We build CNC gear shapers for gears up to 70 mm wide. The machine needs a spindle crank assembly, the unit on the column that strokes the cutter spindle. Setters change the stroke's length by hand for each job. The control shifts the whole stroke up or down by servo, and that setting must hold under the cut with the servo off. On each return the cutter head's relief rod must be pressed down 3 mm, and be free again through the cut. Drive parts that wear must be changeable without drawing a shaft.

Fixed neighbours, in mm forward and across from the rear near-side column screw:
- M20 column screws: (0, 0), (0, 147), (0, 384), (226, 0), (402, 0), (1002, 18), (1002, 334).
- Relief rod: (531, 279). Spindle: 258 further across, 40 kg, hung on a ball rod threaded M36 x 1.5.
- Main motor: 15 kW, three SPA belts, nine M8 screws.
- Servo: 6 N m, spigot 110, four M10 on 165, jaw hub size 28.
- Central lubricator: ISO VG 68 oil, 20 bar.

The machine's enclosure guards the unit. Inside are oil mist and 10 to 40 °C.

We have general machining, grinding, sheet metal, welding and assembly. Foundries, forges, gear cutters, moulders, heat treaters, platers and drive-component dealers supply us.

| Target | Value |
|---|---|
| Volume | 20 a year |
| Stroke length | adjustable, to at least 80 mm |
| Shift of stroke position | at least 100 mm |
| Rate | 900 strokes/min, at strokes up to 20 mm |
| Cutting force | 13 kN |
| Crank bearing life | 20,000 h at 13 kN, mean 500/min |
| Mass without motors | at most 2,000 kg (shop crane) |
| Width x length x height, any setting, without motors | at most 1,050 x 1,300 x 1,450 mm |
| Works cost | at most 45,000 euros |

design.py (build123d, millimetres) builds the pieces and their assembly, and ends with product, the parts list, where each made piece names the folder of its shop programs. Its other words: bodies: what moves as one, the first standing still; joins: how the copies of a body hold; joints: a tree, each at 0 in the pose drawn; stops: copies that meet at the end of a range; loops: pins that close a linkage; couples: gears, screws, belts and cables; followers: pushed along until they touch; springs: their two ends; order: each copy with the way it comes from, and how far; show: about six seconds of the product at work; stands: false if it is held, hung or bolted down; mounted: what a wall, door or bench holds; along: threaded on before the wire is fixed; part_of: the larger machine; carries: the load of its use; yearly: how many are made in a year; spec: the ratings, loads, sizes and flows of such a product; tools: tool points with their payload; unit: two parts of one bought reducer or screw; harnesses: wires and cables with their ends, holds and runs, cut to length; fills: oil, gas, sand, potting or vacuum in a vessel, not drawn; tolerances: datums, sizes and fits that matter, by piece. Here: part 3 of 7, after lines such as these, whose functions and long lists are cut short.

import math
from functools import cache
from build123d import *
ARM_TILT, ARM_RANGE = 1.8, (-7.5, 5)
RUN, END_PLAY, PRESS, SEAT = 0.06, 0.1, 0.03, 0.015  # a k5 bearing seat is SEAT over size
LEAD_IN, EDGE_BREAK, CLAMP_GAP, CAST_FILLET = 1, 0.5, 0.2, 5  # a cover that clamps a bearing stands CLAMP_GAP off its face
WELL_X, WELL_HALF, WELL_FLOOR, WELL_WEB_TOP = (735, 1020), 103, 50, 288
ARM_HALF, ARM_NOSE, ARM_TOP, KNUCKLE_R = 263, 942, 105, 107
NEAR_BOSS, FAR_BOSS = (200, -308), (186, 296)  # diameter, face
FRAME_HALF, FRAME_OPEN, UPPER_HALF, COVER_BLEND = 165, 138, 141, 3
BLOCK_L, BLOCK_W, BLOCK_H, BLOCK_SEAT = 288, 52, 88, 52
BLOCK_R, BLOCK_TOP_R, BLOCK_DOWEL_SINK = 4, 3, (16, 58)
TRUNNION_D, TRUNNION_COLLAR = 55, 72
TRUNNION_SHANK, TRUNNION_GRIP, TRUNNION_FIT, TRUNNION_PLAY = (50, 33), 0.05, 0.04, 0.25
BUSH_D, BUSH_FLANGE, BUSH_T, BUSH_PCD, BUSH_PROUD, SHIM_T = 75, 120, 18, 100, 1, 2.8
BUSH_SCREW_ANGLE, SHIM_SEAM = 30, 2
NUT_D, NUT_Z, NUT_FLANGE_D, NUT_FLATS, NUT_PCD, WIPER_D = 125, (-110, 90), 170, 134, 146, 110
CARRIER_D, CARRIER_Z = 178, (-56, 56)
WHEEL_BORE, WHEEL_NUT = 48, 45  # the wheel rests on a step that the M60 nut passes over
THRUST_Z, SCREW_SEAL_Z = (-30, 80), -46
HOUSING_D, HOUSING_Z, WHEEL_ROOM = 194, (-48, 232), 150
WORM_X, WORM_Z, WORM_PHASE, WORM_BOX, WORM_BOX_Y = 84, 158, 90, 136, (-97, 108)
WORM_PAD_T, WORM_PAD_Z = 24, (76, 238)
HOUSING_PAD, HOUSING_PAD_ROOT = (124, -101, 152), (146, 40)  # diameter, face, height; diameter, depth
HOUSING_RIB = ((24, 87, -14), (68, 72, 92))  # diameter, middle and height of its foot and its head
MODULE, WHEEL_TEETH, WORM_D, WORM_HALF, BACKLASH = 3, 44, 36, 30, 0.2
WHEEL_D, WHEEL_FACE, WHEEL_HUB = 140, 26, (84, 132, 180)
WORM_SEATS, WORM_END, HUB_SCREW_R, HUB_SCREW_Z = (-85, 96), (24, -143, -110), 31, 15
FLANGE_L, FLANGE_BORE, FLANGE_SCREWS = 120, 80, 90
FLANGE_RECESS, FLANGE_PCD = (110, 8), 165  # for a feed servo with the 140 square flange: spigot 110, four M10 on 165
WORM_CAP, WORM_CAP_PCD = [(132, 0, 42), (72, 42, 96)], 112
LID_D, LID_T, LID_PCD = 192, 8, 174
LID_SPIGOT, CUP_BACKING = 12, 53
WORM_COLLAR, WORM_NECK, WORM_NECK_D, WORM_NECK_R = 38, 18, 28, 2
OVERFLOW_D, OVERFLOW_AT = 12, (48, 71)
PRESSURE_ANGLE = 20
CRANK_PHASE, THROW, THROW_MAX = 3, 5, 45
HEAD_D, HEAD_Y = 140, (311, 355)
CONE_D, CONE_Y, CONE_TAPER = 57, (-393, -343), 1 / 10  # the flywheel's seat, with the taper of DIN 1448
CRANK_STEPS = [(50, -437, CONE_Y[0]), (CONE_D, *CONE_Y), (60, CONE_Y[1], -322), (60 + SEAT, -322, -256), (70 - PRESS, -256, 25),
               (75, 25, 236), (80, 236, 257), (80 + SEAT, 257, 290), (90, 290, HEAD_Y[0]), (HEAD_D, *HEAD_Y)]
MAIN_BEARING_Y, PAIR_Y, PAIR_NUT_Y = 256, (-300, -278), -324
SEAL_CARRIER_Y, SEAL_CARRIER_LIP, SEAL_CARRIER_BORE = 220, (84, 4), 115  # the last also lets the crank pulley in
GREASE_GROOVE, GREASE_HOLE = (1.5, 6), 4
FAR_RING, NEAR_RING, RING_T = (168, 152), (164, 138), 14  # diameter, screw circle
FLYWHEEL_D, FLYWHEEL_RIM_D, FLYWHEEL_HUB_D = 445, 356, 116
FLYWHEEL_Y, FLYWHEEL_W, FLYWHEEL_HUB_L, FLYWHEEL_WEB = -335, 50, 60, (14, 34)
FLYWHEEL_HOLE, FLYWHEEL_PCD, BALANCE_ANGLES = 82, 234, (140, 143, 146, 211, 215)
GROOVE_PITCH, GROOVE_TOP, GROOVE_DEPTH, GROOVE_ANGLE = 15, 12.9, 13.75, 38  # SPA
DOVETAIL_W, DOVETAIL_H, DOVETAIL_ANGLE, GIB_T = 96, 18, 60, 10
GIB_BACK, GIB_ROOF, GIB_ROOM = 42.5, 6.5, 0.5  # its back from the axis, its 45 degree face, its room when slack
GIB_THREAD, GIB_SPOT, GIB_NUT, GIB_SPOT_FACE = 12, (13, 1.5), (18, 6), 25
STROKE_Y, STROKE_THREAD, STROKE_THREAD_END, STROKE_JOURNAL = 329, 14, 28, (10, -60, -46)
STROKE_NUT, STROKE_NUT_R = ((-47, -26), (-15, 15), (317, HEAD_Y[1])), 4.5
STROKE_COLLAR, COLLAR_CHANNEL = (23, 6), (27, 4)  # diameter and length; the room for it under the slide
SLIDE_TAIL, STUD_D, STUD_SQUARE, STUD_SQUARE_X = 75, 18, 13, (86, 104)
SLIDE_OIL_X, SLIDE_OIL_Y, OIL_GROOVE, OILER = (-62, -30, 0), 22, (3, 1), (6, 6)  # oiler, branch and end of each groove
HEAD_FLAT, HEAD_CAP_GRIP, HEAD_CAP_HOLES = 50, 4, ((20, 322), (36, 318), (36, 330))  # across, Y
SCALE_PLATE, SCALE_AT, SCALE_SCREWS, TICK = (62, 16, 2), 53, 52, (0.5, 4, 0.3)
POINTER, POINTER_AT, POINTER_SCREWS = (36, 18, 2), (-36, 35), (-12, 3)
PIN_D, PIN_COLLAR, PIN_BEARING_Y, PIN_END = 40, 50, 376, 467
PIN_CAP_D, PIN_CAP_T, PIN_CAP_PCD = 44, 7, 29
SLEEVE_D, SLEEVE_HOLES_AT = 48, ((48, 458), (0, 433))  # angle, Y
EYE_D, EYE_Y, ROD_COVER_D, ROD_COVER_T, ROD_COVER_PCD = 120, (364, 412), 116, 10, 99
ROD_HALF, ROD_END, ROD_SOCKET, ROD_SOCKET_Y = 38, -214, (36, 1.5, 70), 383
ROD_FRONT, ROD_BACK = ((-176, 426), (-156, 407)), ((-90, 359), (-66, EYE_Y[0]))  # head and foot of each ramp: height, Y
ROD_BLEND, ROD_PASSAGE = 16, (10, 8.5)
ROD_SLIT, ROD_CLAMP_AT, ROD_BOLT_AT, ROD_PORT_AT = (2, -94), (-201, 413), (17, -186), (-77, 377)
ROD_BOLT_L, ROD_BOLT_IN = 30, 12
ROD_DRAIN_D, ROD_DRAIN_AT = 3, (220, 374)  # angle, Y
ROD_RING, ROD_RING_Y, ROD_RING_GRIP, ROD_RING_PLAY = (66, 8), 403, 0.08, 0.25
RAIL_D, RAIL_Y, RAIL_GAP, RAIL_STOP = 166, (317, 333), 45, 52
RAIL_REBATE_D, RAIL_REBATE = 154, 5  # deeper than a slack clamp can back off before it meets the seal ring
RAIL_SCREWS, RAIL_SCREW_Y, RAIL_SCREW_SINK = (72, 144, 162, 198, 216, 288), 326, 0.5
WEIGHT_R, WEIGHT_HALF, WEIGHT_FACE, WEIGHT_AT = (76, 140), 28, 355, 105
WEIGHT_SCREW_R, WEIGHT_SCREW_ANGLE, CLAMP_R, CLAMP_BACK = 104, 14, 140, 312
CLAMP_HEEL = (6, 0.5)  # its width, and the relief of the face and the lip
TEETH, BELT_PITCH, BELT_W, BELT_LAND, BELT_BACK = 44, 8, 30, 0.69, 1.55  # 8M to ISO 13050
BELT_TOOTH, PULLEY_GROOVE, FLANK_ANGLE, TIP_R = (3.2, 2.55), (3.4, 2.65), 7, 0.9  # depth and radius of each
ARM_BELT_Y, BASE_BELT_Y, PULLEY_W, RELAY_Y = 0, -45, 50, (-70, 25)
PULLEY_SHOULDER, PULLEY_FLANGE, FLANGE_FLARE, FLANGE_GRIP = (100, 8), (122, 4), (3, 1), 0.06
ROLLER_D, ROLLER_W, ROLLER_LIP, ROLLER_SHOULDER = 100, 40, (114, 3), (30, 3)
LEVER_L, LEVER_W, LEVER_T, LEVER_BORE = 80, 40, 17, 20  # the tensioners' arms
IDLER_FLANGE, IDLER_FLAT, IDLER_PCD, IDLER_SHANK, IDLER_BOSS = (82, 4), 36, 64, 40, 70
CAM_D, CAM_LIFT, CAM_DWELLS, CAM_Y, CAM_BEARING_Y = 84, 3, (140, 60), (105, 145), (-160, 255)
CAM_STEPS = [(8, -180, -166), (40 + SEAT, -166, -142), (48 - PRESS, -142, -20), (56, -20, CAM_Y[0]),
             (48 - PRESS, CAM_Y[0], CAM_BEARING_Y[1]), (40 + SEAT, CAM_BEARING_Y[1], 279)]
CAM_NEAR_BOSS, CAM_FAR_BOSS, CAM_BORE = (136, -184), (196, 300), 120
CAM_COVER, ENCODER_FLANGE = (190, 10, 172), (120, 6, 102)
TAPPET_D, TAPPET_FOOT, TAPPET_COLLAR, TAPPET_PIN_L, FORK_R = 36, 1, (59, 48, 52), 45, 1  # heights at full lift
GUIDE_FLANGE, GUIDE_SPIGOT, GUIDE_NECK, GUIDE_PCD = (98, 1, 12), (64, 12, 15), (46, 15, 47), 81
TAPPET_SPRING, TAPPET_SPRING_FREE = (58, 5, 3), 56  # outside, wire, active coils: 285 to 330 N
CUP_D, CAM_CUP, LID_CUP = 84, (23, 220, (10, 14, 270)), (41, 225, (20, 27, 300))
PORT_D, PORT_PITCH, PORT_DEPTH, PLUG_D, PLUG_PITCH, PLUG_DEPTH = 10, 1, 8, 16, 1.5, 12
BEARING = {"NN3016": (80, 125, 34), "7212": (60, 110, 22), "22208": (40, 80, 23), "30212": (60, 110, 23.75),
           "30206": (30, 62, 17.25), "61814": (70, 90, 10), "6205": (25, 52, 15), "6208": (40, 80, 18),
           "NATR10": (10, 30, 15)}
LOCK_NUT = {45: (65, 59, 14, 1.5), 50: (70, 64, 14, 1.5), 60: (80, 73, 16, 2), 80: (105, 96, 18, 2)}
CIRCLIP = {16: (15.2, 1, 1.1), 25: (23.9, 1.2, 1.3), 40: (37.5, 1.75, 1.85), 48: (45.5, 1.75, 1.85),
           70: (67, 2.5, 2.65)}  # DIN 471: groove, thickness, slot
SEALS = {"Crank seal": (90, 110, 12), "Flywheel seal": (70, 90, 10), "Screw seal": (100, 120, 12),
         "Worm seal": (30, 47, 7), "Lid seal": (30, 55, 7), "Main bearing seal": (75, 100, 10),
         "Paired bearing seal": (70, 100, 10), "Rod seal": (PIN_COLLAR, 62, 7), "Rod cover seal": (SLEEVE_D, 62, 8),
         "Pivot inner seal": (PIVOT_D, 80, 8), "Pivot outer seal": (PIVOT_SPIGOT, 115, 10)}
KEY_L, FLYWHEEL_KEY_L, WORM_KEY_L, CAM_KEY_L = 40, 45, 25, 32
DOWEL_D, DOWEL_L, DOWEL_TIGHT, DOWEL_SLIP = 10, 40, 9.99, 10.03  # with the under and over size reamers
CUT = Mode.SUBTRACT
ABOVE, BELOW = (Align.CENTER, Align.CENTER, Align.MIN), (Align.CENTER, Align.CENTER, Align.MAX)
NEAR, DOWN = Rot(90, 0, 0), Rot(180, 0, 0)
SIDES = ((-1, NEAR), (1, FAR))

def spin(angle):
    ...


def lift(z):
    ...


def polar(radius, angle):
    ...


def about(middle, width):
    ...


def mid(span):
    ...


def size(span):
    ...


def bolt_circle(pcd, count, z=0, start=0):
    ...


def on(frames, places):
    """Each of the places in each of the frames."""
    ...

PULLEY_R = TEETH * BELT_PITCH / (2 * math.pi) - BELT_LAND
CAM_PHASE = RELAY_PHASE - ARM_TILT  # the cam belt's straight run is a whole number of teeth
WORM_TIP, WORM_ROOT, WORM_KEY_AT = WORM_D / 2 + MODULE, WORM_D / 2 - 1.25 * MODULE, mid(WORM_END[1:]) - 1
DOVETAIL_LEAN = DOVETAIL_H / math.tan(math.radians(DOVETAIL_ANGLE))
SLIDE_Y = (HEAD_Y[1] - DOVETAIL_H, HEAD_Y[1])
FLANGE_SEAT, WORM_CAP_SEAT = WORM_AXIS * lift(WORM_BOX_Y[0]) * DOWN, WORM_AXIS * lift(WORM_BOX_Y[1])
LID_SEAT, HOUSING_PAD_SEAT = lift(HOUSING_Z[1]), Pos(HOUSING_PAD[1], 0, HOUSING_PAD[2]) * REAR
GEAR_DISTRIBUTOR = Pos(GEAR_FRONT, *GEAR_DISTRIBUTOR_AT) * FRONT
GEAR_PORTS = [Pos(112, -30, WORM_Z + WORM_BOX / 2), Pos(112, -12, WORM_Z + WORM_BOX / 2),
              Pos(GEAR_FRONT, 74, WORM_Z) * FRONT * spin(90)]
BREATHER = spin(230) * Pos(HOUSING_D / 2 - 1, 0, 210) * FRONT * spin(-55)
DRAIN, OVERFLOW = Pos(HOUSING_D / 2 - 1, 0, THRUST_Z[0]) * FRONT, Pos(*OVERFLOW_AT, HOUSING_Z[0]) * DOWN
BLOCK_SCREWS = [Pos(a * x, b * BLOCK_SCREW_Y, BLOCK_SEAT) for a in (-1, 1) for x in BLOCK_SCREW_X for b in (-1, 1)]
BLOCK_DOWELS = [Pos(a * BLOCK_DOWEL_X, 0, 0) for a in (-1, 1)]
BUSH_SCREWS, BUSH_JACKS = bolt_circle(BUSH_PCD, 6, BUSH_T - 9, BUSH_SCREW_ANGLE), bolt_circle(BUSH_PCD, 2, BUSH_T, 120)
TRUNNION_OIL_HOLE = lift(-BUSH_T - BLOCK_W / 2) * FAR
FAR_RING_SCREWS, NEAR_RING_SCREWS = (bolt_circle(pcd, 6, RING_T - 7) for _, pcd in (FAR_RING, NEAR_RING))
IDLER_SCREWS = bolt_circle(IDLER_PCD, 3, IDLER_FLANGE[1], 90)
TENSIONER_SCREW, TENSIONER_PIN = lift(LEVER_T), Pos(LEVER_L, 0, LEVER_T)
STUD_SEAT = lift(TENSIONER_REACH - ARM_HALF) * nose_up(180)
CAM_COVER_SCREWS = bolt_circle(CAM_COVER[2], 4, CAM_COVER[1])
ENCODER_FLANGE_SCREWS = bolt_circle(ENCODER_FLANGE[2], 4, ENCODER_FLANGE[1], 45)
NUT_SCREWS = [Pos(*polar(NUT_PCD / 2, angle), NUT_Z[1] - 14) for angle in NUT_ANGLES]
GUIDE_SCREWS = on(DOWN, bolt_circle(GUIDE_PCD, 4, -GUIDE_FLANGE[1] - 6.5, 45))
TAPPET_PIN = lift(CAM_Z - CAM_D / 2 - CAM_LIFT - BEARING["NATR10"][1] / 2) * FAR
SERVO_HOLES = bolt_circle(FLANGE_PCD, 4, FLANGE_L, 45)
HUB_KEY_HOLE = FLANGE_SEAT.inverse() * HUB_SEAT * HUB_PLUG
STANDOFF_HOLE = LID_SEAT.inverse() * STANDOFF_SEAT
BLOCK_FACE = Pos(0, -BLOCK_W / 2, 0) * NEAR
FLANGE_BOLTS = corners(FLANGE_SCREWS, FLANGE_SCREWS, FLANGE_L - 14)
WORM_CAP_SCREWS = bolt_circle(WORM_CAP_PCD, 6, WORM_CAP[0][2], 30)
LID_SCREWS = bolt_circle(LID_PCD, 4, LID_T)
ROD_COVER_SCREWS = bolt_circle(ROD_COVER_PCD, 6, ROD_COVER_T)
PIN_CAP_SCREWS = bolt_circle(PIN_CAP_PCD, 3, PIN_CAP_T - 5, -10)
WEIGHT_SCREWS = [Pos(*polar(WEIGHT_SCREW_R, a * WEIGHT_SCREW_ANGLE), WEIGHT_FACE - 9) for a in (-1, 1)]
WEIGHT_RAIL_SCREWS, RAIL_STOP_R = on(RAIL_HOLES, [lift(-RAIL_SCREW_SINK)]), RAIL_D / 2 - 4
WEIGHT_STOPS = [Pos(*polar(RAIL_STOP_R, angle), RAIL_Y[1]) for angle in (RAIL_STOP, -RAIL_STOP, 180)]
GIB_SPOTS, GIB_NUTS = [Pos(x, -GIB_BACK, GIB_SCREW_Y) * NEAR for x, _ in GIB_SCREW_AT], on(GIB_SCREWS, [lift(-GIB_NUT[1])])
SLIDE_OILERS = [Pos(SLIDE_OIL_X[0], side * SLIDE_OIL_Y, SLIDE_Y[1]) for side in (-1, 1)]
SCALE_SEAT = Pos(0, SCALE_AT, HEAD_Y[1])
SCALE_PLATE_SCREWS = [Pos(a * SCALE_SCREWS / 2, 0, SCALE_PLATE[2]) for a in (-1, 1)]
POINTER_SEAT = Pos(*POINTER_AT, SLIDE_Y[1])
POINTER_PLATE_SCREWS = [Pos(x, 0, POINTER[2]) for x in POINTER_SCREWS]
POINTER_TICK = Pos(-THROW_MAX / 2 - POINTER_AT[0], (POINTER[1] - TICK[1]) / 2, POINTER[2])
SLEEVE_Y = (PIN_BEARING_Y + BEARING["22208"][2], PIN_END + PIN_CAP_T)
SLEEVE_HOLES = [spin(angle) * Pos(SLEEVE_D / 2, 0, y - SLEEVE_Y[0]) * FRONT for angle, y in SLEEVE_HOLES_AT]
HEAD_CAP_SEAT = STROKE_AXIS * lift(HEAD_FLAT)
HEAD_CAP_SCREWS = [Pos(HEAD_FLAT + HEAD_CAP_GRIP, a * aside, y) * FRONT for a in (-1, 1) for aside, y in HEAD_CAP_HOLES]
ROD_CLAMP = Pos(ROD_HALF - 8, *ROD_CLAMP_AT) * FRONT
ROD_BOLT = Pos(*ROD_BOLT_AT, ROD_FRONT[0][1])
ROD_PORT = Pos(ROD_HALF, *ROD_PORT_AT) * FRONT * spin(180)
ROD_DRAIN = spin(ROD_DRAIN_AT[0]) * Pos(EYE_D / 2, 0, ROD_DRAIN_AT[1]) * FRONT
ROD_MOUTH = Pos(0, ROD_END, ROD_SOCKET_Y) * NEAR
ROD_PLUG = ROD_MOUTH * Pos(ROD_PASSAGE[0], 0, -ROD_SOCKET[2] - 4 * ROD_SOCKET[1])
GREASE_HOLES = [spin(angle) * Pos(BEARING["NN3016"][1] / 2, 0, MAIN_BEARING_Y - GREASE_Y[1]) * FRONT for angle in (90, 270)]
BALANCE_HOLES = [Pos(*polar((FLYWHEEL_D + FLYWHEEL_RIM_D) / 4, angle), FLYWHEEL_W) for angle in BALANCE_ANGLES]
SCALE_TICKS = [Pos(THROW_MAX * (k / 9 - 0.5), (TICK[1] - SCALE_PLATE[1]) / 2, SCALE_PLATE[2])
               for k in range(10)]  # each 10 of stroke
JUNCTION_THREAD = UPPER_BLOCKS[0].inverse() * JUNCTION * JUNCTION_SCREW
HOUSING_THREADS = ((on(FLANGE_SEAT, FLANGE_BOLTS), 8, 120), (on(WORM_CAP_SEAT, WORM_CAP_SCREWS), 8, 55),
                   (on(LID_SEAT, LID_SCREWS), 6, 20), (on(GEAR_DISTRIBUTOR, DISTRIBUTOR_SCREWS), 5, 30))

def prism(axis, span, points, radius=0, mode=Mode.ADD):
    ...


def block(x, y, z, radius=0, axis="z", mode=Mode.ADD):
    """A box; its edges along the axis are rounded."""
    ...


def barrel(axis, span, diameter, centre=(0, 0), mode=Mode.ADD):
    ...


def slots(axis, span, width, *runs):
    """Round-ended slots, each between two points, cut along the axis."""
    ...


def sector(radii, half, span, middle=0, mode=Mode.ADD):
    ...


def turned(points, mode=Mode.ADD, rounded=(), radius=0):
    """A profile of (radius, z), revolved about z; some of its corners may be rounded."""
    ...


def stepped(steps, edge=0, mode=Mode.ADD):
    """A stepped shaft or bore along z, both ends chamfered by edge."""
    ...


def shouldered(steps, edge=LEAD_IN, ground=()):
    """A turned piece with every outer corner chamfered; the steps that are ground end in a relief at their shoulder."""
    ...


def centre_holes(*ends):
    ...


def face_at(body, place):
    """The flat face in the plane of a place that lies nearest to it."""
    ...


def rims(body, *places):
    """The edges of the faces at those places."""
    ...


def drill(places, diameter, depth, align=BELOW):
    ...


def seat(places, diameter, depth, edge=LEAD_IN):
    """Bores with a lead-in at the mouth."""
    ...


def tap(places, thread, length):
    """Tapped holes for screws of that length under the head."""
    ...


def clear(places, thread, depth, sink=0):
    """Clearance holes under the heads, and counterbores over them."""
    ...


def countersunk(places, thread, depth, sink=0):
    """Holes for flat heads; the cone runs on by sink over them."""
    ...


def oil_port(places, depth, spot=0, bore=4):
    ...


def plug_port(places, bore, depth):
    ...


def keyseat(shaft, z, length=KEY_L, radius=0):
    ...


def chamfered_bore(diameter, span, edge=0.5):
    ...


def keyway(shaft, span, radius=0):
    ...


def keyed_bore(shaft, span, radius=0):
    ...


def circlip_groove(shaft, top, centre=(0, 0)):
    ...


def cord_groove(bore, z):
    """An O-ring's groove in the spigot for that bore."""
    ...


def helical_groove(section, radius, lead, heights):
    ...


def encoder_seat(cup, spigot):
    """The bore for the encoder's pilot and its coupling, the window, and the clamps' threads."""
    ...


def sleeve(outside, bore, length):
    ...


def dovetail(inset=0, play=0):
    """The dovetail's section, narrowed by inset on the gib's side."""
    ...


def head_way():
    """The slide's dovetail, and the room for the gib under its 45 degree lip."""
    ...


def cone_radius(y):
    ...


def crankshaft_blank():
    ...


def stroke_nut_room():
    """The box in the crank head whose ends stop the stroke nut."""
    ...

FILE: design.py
def stroke_screw_bores():
    """Diameter and depth from the cap's face: the collar's recess, the thread's passage and the tail's bearing."""
    collar, length = STROKE_COLLAR
    return (collar + 1, length + END_PLAY), (STROKE_THREAD + 1, HEAD_FLAT), (STROKE_JOURNAL[0], HEAD_D)


def make_crankshaft():
    through = about(0, HEAD_D + 2)
    with BuildPart() as shaft:
        add(crankshaft_blank())
        keyseat(55, mid(CONE_Y), FLYWHEEL_KEY_L)
        keyseat(70, ARM_BELT_Y)
        drill([lift(CRANK_STEPS[0][1]) * DOWN], 8, 12)
        # dovetail, flat for the cap, pocket for the stroke nut, and the stroke screw's bores
        prism("x", through, head_way(), mode=CUT)
        block((HEAD_FLAT, through[1]), through, (HEAD_Y[0], SLIDE_Y[0]), mode=CUT)
        block(*stroke_nut_room(), STROKE_NUT_R, mode=CUT)
        for diameter, depth in stroke_screw_bores():
            drill([HEAD_CAP_SEAT], diameter, depth)
        block((0, HEAD_FLAT), about(0, STROKE_THREAD + 1), (STROKE_Y, SLIDE_Y[0]), mode=CUT)
        drill(GIB_NUTS, GIB_THREAD, HEAD_D / 4)
        drill(GIB_NUTS, GIB_SPOT_FACE, HEAD_D / 4, ABOVE)
        tap(WEIGHT_RAIL_SCREWS, 4, 20)
        tap(HEAD_CAP_SCREWS, 5, 12)
        tap(on(SCALE_SEAT, SCALE_PLATE_SCREWS), 3, 8)
    return shaft.part


def flywheel_casting():
    rim, inner, hub = FLYWHEEL_D / 2, FLYWHEEL_RIM_D / 2, FLYWHEEL_HUB_D / 2
    back, front = FLYWHEEL_WEB
    with BuildPart() as wheel:
        with BuildSketch(Plane.XZ) as section:
            Polygon((0, 0), (hub, 0), (hub + 1, back), (inner - 1, back), (inner, 0), (rim, 0), (rim, FLYWHEEL_W),
                    (inner, FLYWHEEL_W), (inner - 1, front), (hub + 1, front), (hub, FLYWHEEL_HUB_L), (0, FLYWHEEL_HUB_L),
                    align=None)
            fillet(section.vertices().filter_by_position(Axis.Y, back - 1, front + 1), 9)
        revolve(axis=Axis.Z)
        drill(bolt_circle(FLYWHEEL_PCD, 4, FLYWHEEL_W), FLYWHEEL_HOLE, FLYWHEEL_W)
        fillet([e for e in wheel.edges().filter_by(GeomType.CIRCLE) if abs(e.radius - FLYWHEEL_HOLE / 2) < 0.01], 4)
    return wheel.part

def make_flywheel():
    """Its nut draws it up the taper with 60 kN, which holds 1150 N m by friction; the key only backs that up."""
    rim, root = FLYWHEEL_D / 2, GROOVE_TOP / 2 - GROOVE_DEPTH * math.tan(math.radians(GROOVE_ANGLE / 2))
    with BuildPart() as wheel:
        add(flywheel_casting())
        chamfer([e for e in wheel.edges().filter_by(GeomType.CIRCLE) if e.radius > rim - 1 or e.center().Z > FLYWHEEL_W - 1], LEAD_IN)
        for k in (-1, 0, 1):
            z = FLYWHEEL_W / 2 + k * GROOVE_PITCH
            turned([(rim, z - GROOVE_TOP / 2), (rim + 1, z), (rim, z + GROOVE_TOP / 2), (rim - GROOVE_DEPTH, z + root),
                    (rim - GROOVE_DEPTH, z - root)], CUT)
        chamfer(wheel.edges().filter_by(GeomType.CIRCLE).group_by(SortBy.RADIUS)[-1].sort_by(Axis.Z)[1:-1], EDGE_BREAK)
        drill(BALANCE_HOLES, 6, 8)
        Cone(cone_radius(FLYWHEEL_Y), cone_radius(FLYWHEEL_Y - FLYWHEEL_HUB_L), FLYWHEEL_HUB_L, align=ABOVE, mode=CUT)
        seat([DOWN], LOCK_NUT[60][0] + 6, FLYWHEEL_Y - CONE_Y[1] + 2)  # clears the bearings' nut
        keyway(55, (0, FLYWHEEL_HUB_L))
    return wheel.part


def seal_ring(diameter, screws, spigot, reach, seal):
    """Its spigot clamps the bearing's outer ring."""
    shaft, outside, _ = SEALS[seal]
    with BuildPart() as ring:
        shouldered([(spigot - RUN, -reach, CLAMP_GAP), (diameter, CLAMP_GAP, RING_T)])
        seat([lift(-reach) * DOWN], spigot - 11, reach, EDGE_BREAK)
        seat([DOWN], outside, RING_T - 2, EDGE_BREAK)
        barrel("z", (0, RING_T), shaft + 4, mode=CUT)
        clear(screws, 6, RING_T - 7, RING_T)
    return ring.part


def make_crank_seal_ring():
    _, outside, width = BEARING["NN3016"]
    return seal_ring(FAR_RING[0], FAR_RING_SCREWS, outside, FAR_BOSS[1] - MAIN_BEARING_Y - width, "Crank seal")


def make_flywheel_seal_ring():
    return seal_ring(NEAR_RING[0], NEAR_RING_SCREWS, BEARING["7212"][1], PAIR_Y[0] - NEAR_BOSS[1], "Flywheel seal")


def make_seal_sleeve():
    return sleeve(70, 60 + PRESS, PAIR_Y[0] - PAIR_NUT_Y)


def make_seal_carrier():
    """It takes the main bearing's inner seal on the bench, slides into the arm ahead of the bearing, and passes grease to it."""
    (_, outside, _), (_, seal, width), (neck, lip) = BEARING["NN3016"], SEALS["Main bearing seal"], SEAL_CARRIER_LIP
    (groove_depth, groove_width), length = GREASE_GROOVE, MAIN_BEARING_Y - SEAL_CARRIER_Y
    mouth = length - lip - width - LEAD_IN
    with BuildPart() as carrier:
        stepped([(outside - RUN, 0, length)], LEAD_IN)
        barrel("z", (0, mouth), SEAL_CARRIER_BORE, mode=CUT)
        seat([lift(mouth) * DOWN], seal, width + LEAD_IN)
        barrel("z", (mouth, length), neck, mode=CUT)
        sector((outside / 2 - groove_depth, outside), 180, about(GREASE_HOLES[0].position.Z, groove_width), 180, CUT)
        drill(GREASE_HOLES, GREASE_HOLE, outside / 2)
    return carrier.part


def crank_pin():
    with BuildPart() as pin:
        shouldered([(PIN_COLLAR, mid(SLIDE_Y), PIN_BEARING_Y), (PIN_D + SEAT, PIN_BEARING_Y, PIN_END - 1)], ground=(1,))
        centre_holes(lift(PIN_END - 1))
    return pin.part


def slide_oil_grooves():
    """The ends of the grooves in the slide's sole: one runs along from each oiler, and a branch leads out to the flank."""
    start, branch, end = SLIDE_OIL_X
    return [ends for y, edge in ((side * SLIDE_OIL_Y, side * DOVETAIL_W / 2) for side in (-1, 1))
            for ends in (((start, y), (end, y)), ((branch, y), (branch, edge)))]


def make_crank_slide():
    sole = SLIDE_Y[0]
    with BuildPart() as slide:
        prism("x", about(0, 2 * HEAD_D), dovetail(GIB_T, RUN))
        barrel("z", SLIDE_Y, HEAD_D, (HEAD_D / 2 - SLIDE_TAIL, 0), Mode.INTERSECT)
        add(crank_pin())
        fillet(slide.edges(Select.NEW), 1.5)
        block(*STROKE_NUT, STROKE_NUT_R, mode=CUT)
        slots("z", (sole, sole + COLLAR_CHANNEL[1]), COLLAR_CHANNEL[0], ((0, 0), (SLIDE_TAIL, 0)))
        slots("z", (sole, sole + OIL_GROOVE[1]), OIL_GROOVE[0], *slide_oil_grooves())
        drill(SLIDE_OILERS, OILER[0], DOVETAIL_H)
        tap(on(POINTER_SEAT, POINTER_PLATE_SCREWS), 3, 8)
        tap(on(lift(PIN_END), PIN_CAP_SCREWS), 5, 16)
    return slide.part


def gib_section():
    (foot, floor), *_, top = dovetail(GIB_T)
    low, face = floor + GIB_ROOM, SLIDE_Y[1]
    return [(-GIB_BACK, low), (foot + DOVETAIL_LEAN * GIB_ROOM / DOVETAIL_H, low), top, (GIB_ROOF - GIB_BACK, face),
            (-GIB_BACK, face - GIB_ROOF)]


def make_gib():
    """Its screws wedge it between the slide's leading flank and the head's lip: at 35 N m each they clamp with 70 kN."""
    with BuildPart() as gib:
        prism("x", about(0, HEAD_D), gib_section())
        barrel("z", SLIDE_Y, HEAD_D, mode=Mode.INTERSECT)
        drill(GIB_SPOTS, *GIB_SPOT)
    return gib.part


def stroke_screw_blank():
    """Its solid collar lies between the head and the cap, and takes the thrust both ways."""
    (journal, tail, start), (collar, length) = STROKE_JOURNAL, STROKE_COLLAR
    back, front = about(HEAD_FLAT - (length + END_PLAY) / 2, length)
    with BuildPart() as blank:
        shouldered([(journal - RUN, tail, start), (STROKE_THREAD, start, back), (collar, back, front),
                    (STUD_D - RUN, front, STUD_SQUARE_X[1])], 0.8)
        centre_holes(lift(tail) * DOWN)
    return blank.part


def make_stroke_screw():
    with BuildPart() as screw:
        add(stroke_screw_blank())
        with BuildSketch(Plane.XY.offset(STUD_SQUARE_X[0])):
            Circle(STUD_D)
            Rectangle(STUD_SQUARE, STUD_SQUARE, mode=CUT)
        extrude(amount=size(STUD_SQUARE_X), mode=CUT)
    return screw.part


def make_stroke_screw_cap():
    """It completes the crank head under the slide, carries the stroke screw's journal and backs its collar."""
    shoulder, (channel, rise) = SLIDE_Y[0] - CLAMP_GAP, COLLAR_CHANNEL
    span = (HEAD_Y[0], shoulder + rise)
    with BuildPart() as cap:
        barrel("z", span, HEAD_D)
        block((HEAD_FLAT, HEAD_D), about(0, DOVETAIL_W - 2), span, mode=Mode.INTERSECT)
        for side in (-1, 1):
            block((HEAD_FLAT, HEAD_D), (side * (channel - 1) / 2, side * HEAD_D), (shoulder, span[1]), mode=CUT)
        barrel("x", (HEAD_FLAT, HEAD_D), STUD_D, (0, STROKE_Y), CUT)
        clear(HEAD_CAP_SCREWS, 5, HEAD_CAP_GRIP, HEAD_D / 2)
    return cap.part


def make_stroke_nut():
    with BuildPart() as nut:
        block(*(about(mid(span), size(span) - PRESS) for span in STROKE_NUT), STROKE_NUT_R)
        barrel("x", STROKE_NUT[0], STROKE_THREAD, (0, STROKE_Y), CUT)
    return nut.part


def engraved_plate(sizes, screws, ticks):
    length, width, thickness = sizes
    with BuildPart() as plate:
        block(about(0, length), about(0, width), (0, thickness), 3)
        countersunk(screws, 3, thickness)
        with Locations(*ticks):
            Box(*TICK, align=BELOW, mode=CUT)
    return plate.part


def make_stroke_scale():
    return engraved_plate(SCALE_PLATE, SCALE_PLATE_SCREWS, SCALE_TICKS)


def make_stroke_pointer():
    return engraved_plate(POINTER, POINTER_PLATE_SCREWS, [POINTER_TICK])


def make_weight_rail():
    with BuildPart() as rail:
        sector((HEAD_D / 2, RAIL_D / 2), 180 - RAIL_GAP, RAIL_Y, 180)
        barrel("z", (RAIL_Y[0], RAIL_Y[0] + RAIL_REBATE), RAIL_REBATE_D, mode=CUT)
        countersunk(WEIGHT_RAIL_SCREWS, 4, RAIL_D - HEAD_D, 2 * RAIL_SCREW_SINK)
        tap(WEIGHT_STOPS, 4, 8)
    return rail.part


def make_counterweight():
    with BuildPart() as weight:
        sector(WEIGHT_R, WEIGHT_HALF, (RAIL_Y[1], WEIGHT_FACE))
        chamfer(weight.faces().sort_by(Axis.Z)[-1].edges(), 1)
        clear(WEIGHT_SCREWS, 8, WEIGHT_FACE - RAIL_Y[1], 10)
    return weight.part


def make_weight_clamp():
    """Its lip hooks into the back of the rail, and its heel bears on the counterweight."""
    with BuildPart() as clamp:
        sector((HEAD_D / 2 + 2, CLAMP_R), WEIGHT_HALF, (CLAMP_BACK, RAIL_Y[1]))
        sector(((RAIL_REBATE_D - RUN) / 2, (RAIL_D + RUN) / 2), 2 * WEIGHT_HALF, RAIL_Y, mode=CUT)
        barrel("z", (RAIL_Y[0] + RAIL_REBATE - CLAMP_HEEL[1], RAIL_Y[1]), RAIL_D, mode=CUT)
        barrel("z", (RAIL_Y[1] - CLAMP_HEEL[1], RAIL_Y[1]), 2 * (CLAMP_R - CLAMP_HEEL[0]), mode=CUT)
        drill(WEIGHT_SCREWS, 8, WEIGHT_FACE - CLAMP_BACK)
    return clamp.part


def rod_outline():
    with BuildSketch() as outline:
        Circle(EYE_D / 2)
        Rectangle(2 * ROD_HALF, -ROD_END, align=(Align.CENTER, Align.MAX))
        fillet(outline.vertices().group_by(Axis.Y)[1], ROD_BLEND)
    return outline.sketch


def make_connecting_rod():
    (socket, pitch, depth), (_, outside, _), eye = ROD_SOCKET, BEARING["22208"], lift(EYE_Y[1])
    thickness = (ROD_BACK[0][1], ROD_FRONT[0][1])
    with BuildPart() as rod:
        extrude(lift(thickness[0]) * rod_outline(), amount=size(thickness))
        prism("x", about(0, EYE_D), [(ROD_END, thickness[1]), *ROD_FRONT, (EYE_D, ROD_FRONT[1][1]), (EYE_D, ROD_BACK[1][1]),
                                     *reversed(ROD_BACK), (ROD_END, thickness[0])], mode=Mode.INTERSECT)
        stepped([(EYE_D, mid(EYE_Y), EYE_Y[1])], 2)
        # seats of the bearing and its inner seal
        seat([eye], outside, EYE_Y[1] - PIN_BEARING_Y)
        drill([eye], 72, EYE_Y[1] - PIN_BEARING_Y + 4)
        drill([eye], SEALS["Rod seal"][1], size(EYE_Y))
        # slit socket for the spindle's ball rod, M36 x 1.5
        drill([ROD_MOUTH], socket, depth)
        drill([ROD_MOUTH], socket - pitch, depth + 4 * pitch)
        block(about(0, ROD_SLIT[0]), (ROD_END, ROD_SLIT[1]), thickness, mode=CUT)
        clear([ROD_CLAMP], 10, ROD_HALF - 8, 10)
        drill([ROD_CLAMP], 10, 2 * ROD_HALF)
        tap([ROD_BOLT], 10, ROD_BOLT_IN)
        tap(on(eye, ROD_COVER_SCREWS), 6, 20)
        # oil way to the bearing's groove, drilled from the socket and plugged there
        oil_port([ROD_PORT], ROD_HALF - ROD_PASSAGE[0] + 6, bore=PORT_D - PORT_PITCH)
        drill([ROD_PLUG], ROD_PASSAGE[1], -ROD_PLUG.position.Y)
        drill([ROD_PLUG], 10, 13)
        # the overflow vents the eye, and keeps the lowest rollers in oil
        drill([ROD_DRAIN], ROD_DRAIN_D, EYE_D / 2)
    return rod.part


def make_rod_cover():
    """Its spigot clamps the bearing's outer ring, and holds the guide ring and the outer seal."""
    (_, outside, width), (_, seal, seal_width) = BEARING["22208"], SEALS["Rod cover seal"]
    reach, ring = EYE_Y[1] - PIN_BEARING_Y - width, ROD_RING_Y - EYE_Y[1]
    with BuildPart() as cover:
        shouldered([(outside - RUN, -reach, CLAMP_GAP), (ROD_COVER_D, CLAMP_GAP, ROD_COVER_T)])
        drill([lift(-reach) * DOWN], 72, reach + ring)
        seat([lift(ring) * DOWN], *ROD_RING, EDGE_BREAK)
        seat([lift(ring + ROD_RING[1]) * DOWN], seal, seal_width + LEAD_IN, EDGE_BREAK)
        barrel("z", (0, ROD_COVER_T), SLEEVE_D + 1, mode=CUT)
        clear(ROD_COVER_SCREWS, 6, ROD_COVER_T)
    return cover.part


def make_rod_guide_ring():
    """It runs in the bearing's oil, and keeps the rod from twisting on its spherical bearing."""
    return sleeve(ROD_RING[0] + ROD_RING_GRIP, SLEEVE_D + ROD_RING_PLAY, ROD_RING[1])


def make_pin_sleeve():
    """The cap lies flush in its end, and draws it against the bearing."""
    length, floor = size(SLEEVE_Y), size(SLEEVE_Y) - PIN_CAP_T
    corner = (PIN_CAP_D / 2, floor)
    with BuildPart() as tube:
        add(sleeve(SLEEVE_D, PIN_D + PRESS, length))
        turned([(0, floor), corner, (PIN_CAP_D / 2, length), (0, length)], CUT, [corner], EDGE_BREAK)
        drill(SLEEVE_HOLES, 4, SLEEVE_D / 2)
    return tube.part


def make_pin_cap():
    with BuildPart() as cap:
        stepped([(PIN_CAP_D - 2 * END_PLAY, 0, PIN_CAP_T)], EDGE_BREAK)
        drill([lift(PIN_CAP_T)], 16, 2)
        clear(PIN_CAP_SCREWS, 5, PIN_CAP_T, PIN_CAP_T)
    return cap.part


# ---- Relief cam drive
def round_tooth(depth, radius):
    """An 8M tooth or groove that stands on the x axis, with a foot under it."""
    x, y = polar(radius, FLANK_ANGLE)
    y += depth - radius
    foot = x + (y + 1) * math.tan(math.radians(FLANK_ANGLE))
    with BuildSketch() as tooth:
        with BuildLine():
            ThreePointArc((x, y), (0, depth), (-x, y))
            Polyline((-x, y), (-foot, -1), (foot, -1), (x, y))
        make_face()
    return tooth.sketch


@cache
def pulley_outline():
    groove = round_tooth(*PULLEY_GROOVE)
    with BuildSketch() as outline:
        Circle(PULLEY_R)
        with PolarLocations(PULLEY_R, TEETH):
            add(groove, rotation=90, mode=CUT)
        fillet([corner for corner in outline.vertices() if Vector(corner).length > PULLEY_R - 0.01], TIP_R)
    return outline.sketch


def pulley_teeth(span, flanged):
    """A flanged pulley has a plain shoulder at each end."""
    shoulder, length = PULLEY_SHOULDER
    low, high = about(mid(span), size(span) - 2 * length * flanged)
    extrude(lift(low) * pulley_outline(), amount=high - low)
    if flanged:
        stepped([(shoulder, *span)], EDGE_BREAK)


def keyed_pulley(shaft, flanged):
    with BuildPart() as pulley:
        pulley_teeth(about(0, PULLEY_W), flanged)
        keyed_bore(shaft, about(0, PULLEY_W))
    return pulley.part


def make_crank_pulley():
    """It goes in through the main bearing's bore; the lips of the two rollers guide its belt."""
    return keyed_pulley(70, flanged=False)


def make_cam_pulley():
    return keyed_pulley(48, flanged=True)


def make_pulley_flange():
    (outside, thickness), (flare, lean), bore = PULLEY_FLANGE, FLANGE_FLARE, PULLEY_SHOULDER[0] - FLANGE_GRIP
    with BuildPart() as flange:
        turned([(0, 0), (outside / 2 - flare, 0), (outside / 2, lean), (outside / 2, thickness - EDGE_BREAK),
                (outside / 2 - EDGE_BREAK, thickness), (0, thickness)])
        chamfered_bore(bore, (0, thickness))
    return flange.part


def bearing_pair_seats(number, span, shoulder):
    """Tight seats for a bearing in each end of a wheel."""
    _, bore, width = BEARING[number]
    seat([lift(span[0]) * DOWN, lift(span[1])], bore - SEAT, width, EDGE_BREAK)
    barrel("z", span, bore - 2 * shoulder, mode=CUT)


def make_relay_pulley():
    with BuildPart() as pulley:
        pulley_teeth(RELAY_Y, flanged=True)
        bearing_pair_seats("61814", RELAY_Y, 2)
    return pulley.part


def flanged_pin(*steps):
    diameter, thickness = IDLER_FLANGE
    shouldered([*steps, (diameter, 0, thickness)], EDGE_BREAK)
    centre_holes(lift(steps[0][1]) * DOWN)
    block(about(0, diameter), (-diameter, -IDLER_FLAT), (0, thickness), mode=CUT)
    clear(IDLER_SCREWS, 6, thickness)


def make_idler_pin():
    (collar, rise), journal, shoulder = ROLLER_SHOULDER, BEARING["6205"][0], ROLLER_W / 2 - ARM_HALF
    with BuildPart() as pin:
        flanged_pin((journal, shoulder - ROLLER_W - 5, shoulder), (collar, shoulder, shoulder + rise),
                    (IDLER_SHANK - PRESS, shoulder + rise, 0))
        circlip_groove(journal, shoulder - ROLLER_W)
    return pin.part


def make_tensioner_stud():
    """The crank belt's tensioner arm is clamped to its end."""
    with BuildPart() as stud:
        flanged_pin((IDLER_SHANK - PRESS, STUD_SEAT.position.Z, 0))
        tap([STUD_SEAT * TENSIONER_SCREW], 12, 40)
    return stud.part


def make_tensioner_arm():
    """It is swung about its clamp screw until the roller has taken up the belt."""
    with BuildPart() as lever:
        with BuildSketch(), Locations((LEVER_L / 2, 0)):
            SlotCenterToCenter(LEVER_L, LEVER_W)
        extrude(amount=LEVER_T)
        clear([TENSIONER_SCREW], 12, LEVER_T)
        drill([TENSIONER_PIN], LEVER_BORE, LEVER_T)
    return lever.part


def make_tensioner_pin():
    (collar, rise), journal = ROLLER_SHOULDER, BEARING["6205"][0]
    with BuildPart() as pin:
        shouldered([(LEVER_BORE + PRESS, 1 - LEVER_T, 0), (collar, 0, rise), (journal, rise, rise + ROLLER_W + 5)], ground=(0,))
        circlip_groove(journal, rise + ROLLER_W + CIRCLIP[journal][2])
    return pin.part


def make_idler_roller():
    half, (lip, lip_t) = ROLLER_W / 2, ROLLER_LIP
    with BuildPart() as roller:
        stepped([(lip, -half, lip_t - half), (ROLLER_D, lip_t - half, half - lip_t), (lip, half - lip_t, half)], 0.5)
        bearing_pair_seats("6205", (-half, half), 3)
    return roller.part


def make_camshaft():
    near, far = CAM_BEARING_Y
    with BuildPart() as shaft:
        shouldered(CAM_STEPS, ground=(1, 2, 4, 5))
        centre_holes(lift(CAM_STEPS[0][1]) * DOWN, lift(CAM_STEPS[-1][2]))
        keyseat(48, BASE_BELT_Y)
        keyseat(48, mid(CAM_Y), CAM_KEY_L)
        circlip_groove(40, near)
        circlip_groove(48, BASE_BELT_Y - PULLEY_W / 2)
        circlip_groove(48, CAM_Y[1] + CIRCLIP[48][2])
        circlip_groove(40, far + BEARING["6208"][2] + CIRCLIP[40][2])
    return shaft.part


def cam_ramp(start, sweep, steps=16):
    """The track on which the roller rises by the cycloidal law: 106 m/s2 at most, at 1000 strokes a minute."""
    roller, points = BEARING["NATR10"][1] / 2, []
    for share in (k / steps for k in range(steps + 1)):
        reach = CAM_D / 2 + roller + CAM_LIFT * (share - math.sin(math.tau * share) / math.tau)
        slope = CAM_LIFT * (1 - math.cos(math.tau * share)) / math.radians(sweep)
        angle = start + sweep * share
        points.append(Vector(polar(reach, angle)) - polar(roller, angle - math.degrees(math.atan(slope / reach))))
    return points


def make_relief_cam():
    """It dwells low through the cut, while the crank pin goes down at the rear, and high in the middle of the return."""
    (cutting, returning), middle = CAM_DWELLS, 270 + CRANK_PHASE - ARM_TILT - CAM_PHASE
    ramp = (360 - cutting - returning) / 2
    with BuildPart() as cam:
        with BuildSketch():
            with BuildLine():
                low = CenterArc((0, 0), CAM_D / 2, middle - cutting / 2, cutting)
                high = CenterArc((0, 0), CAM_D / 2 + CAM_LIFT, middle + 180 - returning / 2, returning)
                Spline(*cam_ramp(middle + cutting / 2, ramp), tangents=(low % 1, high % 0))
                Spline(*reversed(cam_ramp(middle - cutting / 2, -ramp)), tangents=(high % 1, low % 0))
            make_face()
        extrude(amount=size(CAM_Y))
        keyed_bore(48, (0, size(CAM_Y)), EDGE_BREAK)
    return cam.part


def make_tappet():
    """Its foot works the cutter head's relief rod, through the sole."""
    pin, roller, width = BEARING["NATR10"]
    collar, under, top = TAPPET_COLLAR
    with BuildPart() as tappet:
        shouldered([(TAPPET_D - RUN, TAPPET_FOOT, under), TAPPET_COLLAR], ground=(0,))
        block(about(0, collar), about(0, width + 2 * END_PLAY), (TAPPET_PIN.position.Z - roller / 2 - 2, 2 * top), FORK_R, "x", CUT)
        drill([TAPPET_PIN * lift(collar / 2)], pin - PRESS, collar)
    return tappet.part


def make_tappet_guide():
    """The ends of the roller's pin run in its slot, and keep the roller square to the cam."""
    (_, foot, _), (spigot, *register), (neck, _, top) = GUIDE_FLANGE, GUIDE_SPIGOT, GUIDE_NECK
    with BuildPart() as guide:
        shouldered([GUIDE_FLANGE, (spigot - PRESS, *register), GUIDE_NECK])
        chamfered_bore(TAPPET_D, (foot, top))
        block(about(0, DOWEL_D + 2 * END_PLAY), about(0, neck), (TAPPET_PIN.position.Z - DOWEL_D / 2 - 2, top), mode=CUT)
        clear(GUIDE_SCREWS, 6, 10, 10)
    return guide.part


def make_tappet_spring():
    outside, wire, _ = TAPPET_SPRING
    fitted = (0, TAPPET_COLLAR[1] + CAM_LIFT - GUIDE_SPIGOT[2])
    with BuildPart() as spring:
        barrel("z", fitted, outside)
        barrel("z", fitted, outside - 2 * wire, mode=CUT)
    return spring.part


def make_cam_cover():
    """The far bearing floats in it."""
    (diameter, thickness, _), (_, outside, width) = CAM_COVER, BEARING["6208"]
    mouth = CAM_BEARING_Y[1] - CAM_FAR_BOSS[1]
    with BuildPart() as cover:
        shouldered([(CAM_BORE - PRESS, mouth, 0), (diameter, 0, thickness)])
        seat([lift(mouth) * DOWN], outside, width + 1)
        drill([lift(mouth) * DOWN], 72, size(CAM_STEPS[-1][1:]) + 2)
        clear(CAM_COVER_SCREWS, 6, thickness)
    return cover.part


def make_encoder_flange():
    """Its spigot clamps the near bearing, which locates the camshaft."""
    (diameter, thickness, _), reach = ENCODER_FLANGE, CAM_BEARING_Y[0] - CAM_NEAR_BOSS[1]
    with BuildPart() as flange:
        shouldered([(BEARING["6208"][1] - RUN, -reach, CLAMP_GAP), (diameter, CLAMP_GAP, thickness),
                    (CUP_D, thickness, CAM_CUP[0])])
        encoder_seat(CAM_CUP, reach)
        drill([lift(-reach) * DOWN], 72, 7)
        clear(ENCODER_FLANGE_SCREWS, 6, thickness)
    return flange.part


# ---- Positioning drive
def make_cap_block():
    dowels = on(lift(BLOCK_H), BLOCK_DOWELS)
    with BuildPart() as cap:
        block(about(0, BLOCK_L), about(0, BLOCK_W), (0, BLOCK_H), BLOCK_R)
        fillet(cap.faces().sort_by(Axis.Z)[-1].edges(), BLOCK_TOP_R)
        drill([BLOCK_FACE], BUSH_D, BLOCK_W)
        clear(BLOCK_SCREWS, 10, BLOCK_SEAT, BLOCK_H)
        drill(dowels, *BLOCK_DOWEL_SINK)
        drill(dowels, DOWEL_SLIP, BLOCK_H)
        tap(on(BLOCK_FACE, BUSH_SCREWS[:3]), 8, 25)
    return cap.part


def make_junction_cap_block():
    """The cap block that carries the oil junction."""
    with BuildPart() as cap:
        add(make_cap_block())
        tap([JUNCTION_THREAD], 5, 20)
    return cap.part


def make_trunnion_bush():
    """The cap block nips it in its seat."""
    with BuildPart() as bush:
        shouldered([(BUSH_D + SEAT, -BLOCK_W - BUSH_PROUD, SHIM_T), (BUSH_FLANGE, SHIM_T, BUSH_T)], 1.5)
        barrel("z", (-BLOCK_W - BUSH_PROUD, BUSH_T), TRUNNION_D, mode=CUT)
        barrel("z", about(-BLOCK_W / 2, 6), TRUNNION_D + 3, mode=CUT)  # oil groove
        clear(BUSH_SCREWS, 8, BUSH_T - 9, BUSH_T)
        drill(BUSH_JACKS, 6, BUSH_T)
    return bush.part


def make_trunnion_shim():
    """Two of these halves, ground to fit, set a trunnion's end play; their seam runs through two screws."""
    with BuildPart() as shim:
        barrel("z", (0, SHIM_T), BUSH_FLANGE)
        barrel("z", (0, SHIM_T), BUSH_D + 1, mode=CUT)
        block(about(0, BUSH_FLANGE), (SHIM_SEAM / 2, BUSH_FLANGE), (0, SHIM_T), mode=Mode.INTERSECT)
        clear(on(spin(-BUSH_SCREW_ANGLE), BUSH_SCREWS), 8, BUSH_T)
    return shim.part


def make_trunnion_pin():
    """Oil enters at its end and leaves in the middle of the bush."""
    shoulder, (shank, length) = -BUSH_T - BLOCK_W - BUSH_PROUD - TRUNNION_PLAY, TRUNNION_SHANK
    with BuildPart() as pin:
        shouldered([(shank + TRUNNION_GRIP, shoulder - length, shoulder), (TRUNNION_D - TRUNNION_FIT, shoulder, 0)], ground=(0, 1))
        oil_port([Location()], 3 - TRUNNION_OIL_HOLE.position.Z)
        with Locations(lift(-PORT_DEPTH - 4)):
            Cone(0, (PORT_D - PORT_PITCH) / 2, (PORT_D - PORT_PITCH) / 2 * math.tan(math.radians(20)), align=BELOW, mode=CUT)
        drill([TRUNNION_OIL_HOLE], 3, TRUNNION_D, ABOVE)
    return pin.part


def trunnion_faces(half):
    """The ends of the pins' bosses, between cap blocks that stand half from the middle."""
    return [Pos(0, side * (half - BUSH_PROUD - TRUNNION_PLAY), 0) * way for side, way in SIDES]


def trunnion_barrel(diameter, span, half):
    """A cast barrel with a boss on each side."""
    with BuildPart() as body:
        barrel("z", span, diameter)
        barrel("y", [face.position.Y for face in trunnion_faces(half)], TRUNNION_COLLAR)
        fillet(body.edges(Select.NEW), CAST_FILLET)
    return body.part


def trunnion_ends(half):
    return [Pos(0, side * (half + BLOCK_W + BUSH_T), 0) * way for side, way in SIDES]


def make_nut_carrier():
    with BuildPart() as carrier:
        add(trunnion_barrel(CARRIER_D, CARRIER_Z, WELL_HALF))
        chamfer(carrier.faces().filter_by(Axis.Z).edges(), 2)
        chamfered_bore(NUT_D, CARRIER_Z, LEAD_IN)
        seat(trunnion_faces(WELL_HALF), TRUNNION_SHANK[0], WELL_HALF / 2)
        tap(NUT_SCREWS, 12, 40)
    return carrier.part

def gear_housing_casting():
    box_x, box_z = about(WORM_X, WORM_BOX), about(WORM_Z, WORM_BOX)
    with BuildPart() as rib:
        for diameter, x, z in HOUSING_RIB:
            with BuildSketch(Plane(Pos(x, 0, z) * spin(180))):
                Circle(diameter / 2)
        loft()
    with BuildPart() as housing:
        add(trunnion_barrel(HOUSING_D, HOUSING_Z, UPPER_HALF))
        with Locations(HOUSING_PAD_SEAT):
            Cone(HOUSING_PAD_ROOT[0] / 2, HOUSING_PAD[0] / 2, HOUSING_PAD_ROOT[1], align=BELOW)
        fillet(housing.edges(Select.NEW), CAST_FILLET)
        block(box_x, WORM_BOX_Y, box_z)
        for end, inward in zip(WORM_BOX_Y, (WORM_PAD_T, -WORM_PAD_T)):
            block((HOUSING_D / 2, box_x[1]), (end, end + inward), WORM_PAD_Z, 3, "y")
        add(rib.part)
    return housing.part


def make_gear_housing():
    (_, cup, width), (low, high), (bottom, top) = BEARING["30212"], THRUST_Z, HOUSING_Z
    _, seal, seal_width = SEALS["Screw seal"]
    floor = SCREW_SEAL_Z + seal_width
    with BuildPart() as housing:
        add(gear_housing_casting())
        front = face_at(housing.part, GEAR_DISTRIBUTOR).edges().filter_by(Axis.Y).group_by(SortBy.LENGTH)[-1]
        chamfer([*front, *rims(housing.part, lift(bottom), LID_SEAT, FLANGE_SEAT, WORM_CAP_SEAT, HOUSING_PAD_SEAT,
                               *trunnion_faces(UPPER_HALF))], EDGE_BREAK)
        # bores
        seat([lift(bottom) * DOWN], seal, floor - bottom)
        seat([lift(floor) * DOWN], cup, low + width - floor)
        seat([LID_SEAT], WHEEL_ROOM, top - high)
        seat([lift(high)], cup, width)
        barrel("z", THRUST_Z, cup - 10, mode=CUT)
        seat([FLANGE_SEAT, WORM_CAP_SEAT], BEARING["30206"][1], size(WORM_BOX_Y))
        seat(trunnion_faces(UPPER_HALF), TRUNNION_SHANK[0], TRUNNION_SHANK[1] + 1)
        # small holes
        for holes, thread, length in HOUSING_THREADS:
            tap(holes, thread, length)
        oil_port(GEAR_PORTS, 64, bore=5)
        oil_port([BREATHER], 30, 3)
        plug_port([DRAIN], 6, 50)
        drill([DRAIN], 24, 3, ABOVE)
        # the overflow opens beside the worm, keeps its teeth just in the oil, and drips into the well
        drill([OVERFLOW], OVERFLOW_D, WORM_Z - bottom)
        with Locations((*OVERFLOW_AT, WORM_Z)):
            Cone(OVERFLOW_D / 2, 0, 0.3 * OVERFLOW_D, align=ABOVE, mode=CUT)
    return housing.part


def make_gearbox_lid():
    """Its lip seal keeps the gear oil from the encoder."""
    _, seal, width = SEALS["Lid seal"]
    with BuildPart() as lid:
        shouldered([(WHEEL_ROOM - RUN, -LID_SPIGOT, 0), (LID_D, 0, LID_T), (CUP_D, LID_T, LID_CUP[0])])
        cord_groove(WHEEL_ROOM, -LID_SPIGOT / 2)
        encoder_seat(LID_CUP, LID_SPIGOT)
        seat([lift(-LID_SPIGOT) * DOWN], seal, width + LEAD_IN)
        clear(LID_SCREWS, 6, LID_T)
        tap([STANDOFF_HOLE], 6, LID_T)
    return lid.part


def make_motor_flange():
    reach, cup, (shaft, seal, width) = WORM_SEATS[0] - WORM_BOX_Y[0], BEARING["30206"][1], SEALS["Worm seal"]
    with BuildPart() as flange:
        block(about(0, WORM_BOX), about(0, WORM_BOX), (0, FLANGE_L))
        chamfer(flange.edges().filter_by(Axis.Z), 5)
        shouldered([(cup - RUN, -reach, width)])
        cord_groove(cup, -reach / 2)
        # seal seat, the room for the coupling, and the servo's recess
        stepped([(CUP_BACKING, -reach, 0), (shaft + 4, 0, FLANGE_L)], mode=CUT)
        seat([DOWN], seal, width, EDGE_BREAK)
        drill([lift(FLANGE_L)], FLANGE_BORE, FLANGE_L - width - 3)
        seat([lift(FLANGE_L)], *FLANGE_RECESS, EDGE_BREAK)
        clear(FLANGE_BOLTS, 8, FLANGE_L, FLANGE_L)
        tap(SERVO_HOLES, 10, 18)
        oil_port([HUB_KEY_HOLE], WORM_BOX / 2, bore=PORT_D - PORT_PITCH)  # plugged way to the hub's set screw
    return flange.part


def make_worm_cap():
    """Its spigot is faced to fit, and sets the worm's bearings."""
    reach, cup = WORM_BOX_Y[1] - WORM_SEATS[1], BEARING["30206"][1]
    with BuildPart() as cap:
        shouldered([(cup - RUN, -reach, 0), *WORM_CAP])
        cord_groove(cup, -reach / 2)
        barrel("z", (-reach, WORM_CAP[1][2] - 12), CUP_BACKING, mode=CUT)
        clear(WORM_CAP_SCREWS, 8, WORM_CAP[0][2])
    return cap.part


def worm_gap(radius):
    """Width of the gap between the worm's flanks."""
    return math.pi * MODULE / 2 + (2 * radius - WORM_D) * math.tan(math.radians(PRESSURE_ANGLE))


def worm_blank():
    journal, _, width = BEARING["30206"]
    near, far, neck = WORM_SEATS[0] + width, WORM_SEATS[1] - width, WORM_HALF + WORM_NECK
    with BuildPart() as blank:
        shouldered([WORM_END, (journal + SEAT, WORM_END[2], near), (WORM_COLLAR, near, -neck),
                    (WORM_NECK_D, -neck, neck), (WORM_COLLAR, neck, far), (journal + SEAT, far, WORM_SEATS[1] + 2)],
                   ground=(0, 1, 5))
        Cylinder(WORM_TIP, 2 * WORM_HALF, rotation=(0, 0, 90))
        fillet([e for e in blank.edges().filter_by(GeomType.CIRCLE) if abs(2 * e.radius - WORM_NECK_D) < 0.01], WORM_NECK_R)
        centre_holes(lift(WORM_END[1]) * DOWN, lift(WORM_SEATS[1] + 2))
    return blank.part


def make_worm_shaft():
    lead = math.pi * MODULE
    half = [(radius, worm_gap(radius) / 2) for radius in (WORM_ROOT, WORM_TIP + 0.5)]
    with BuildSketch(Plane.XZ) as gap:
        Polygon(*((r, -z) for r, z in half), *reversed(half), align=None)
    with BuildPart() as worm:  # flanks fine turned, nitrided and polished in place of ground
        add(worm_blank())
        helical_groove(gap.sketch, WORM_D / 2, lead, [k * lead for k in range(-4, 4)])
        keyseat(WORM_END[0], WORM_KEY_AT, WORM_KEY_L, EDGE_BREAK)
    return worm.part


def wheel_gap(z, steps=5):
    """The gap that the worm's thread rolls out in the wheel, at that height over its middle."""
    pitch, rise, slope = MODULE * WHEEL_TEETH / 2, MODULE / 2, math.tan(math.radians(PRESSURE_ANGLE))
    root = WORM_X - math.sqrt((WORM_D - WORM_ROOT) ** 2 - z ** 2)
    depths = [root + (WHEEL_D / 2 - root) * k / steps for k in range(steps + 1)]

    def rolled(x, side):
        radius = math.hypot(WORM_X - x, z)
        along = side * (math.pi * MODULE - worm_gap(radius) + BACKLASH) / 2 + rise * math.atan2(z, WORM_X - x)
        touch = (pitch - x) / (side * slope * (WORM_X - x) / radius + rise * z / radius ** 2) if side else 0
        return polar(math.hypot(x, touch), math.degrees(math.atan2(touch, x) - (touch - along) / pitch))

    with BuildSketch(Plane.XY.offset(z)) as gap:
        with BuildLine():
            left = Spline(*[rolled(x, -1) for x in depths])
            right = Spline(*[rolled(x, 1) for x in depths])
            Spline(left @ 0, rolled(root, 0), right @ 0)
            Line(left @ 1, right @ 1)
        make_face()
    return gap.sketch


def worm_wheel_blank():
    hub = (WHEEL_HUB[1] - WORM_Z, WHEEL_HUB[2] - WORM_Z)
    with BuildPart() as blank:
        barrel("z", about(0, WHEEL_FACE), WHEEL_D)
        Torus(WORM_X, WORM_D / 2 - MODULE, mode=CUT)
        stepped([(WHEEL_HUB[0], *hub)], 1)
        keyed_bore(WHEEL_BORE, hub)
    return blank.part
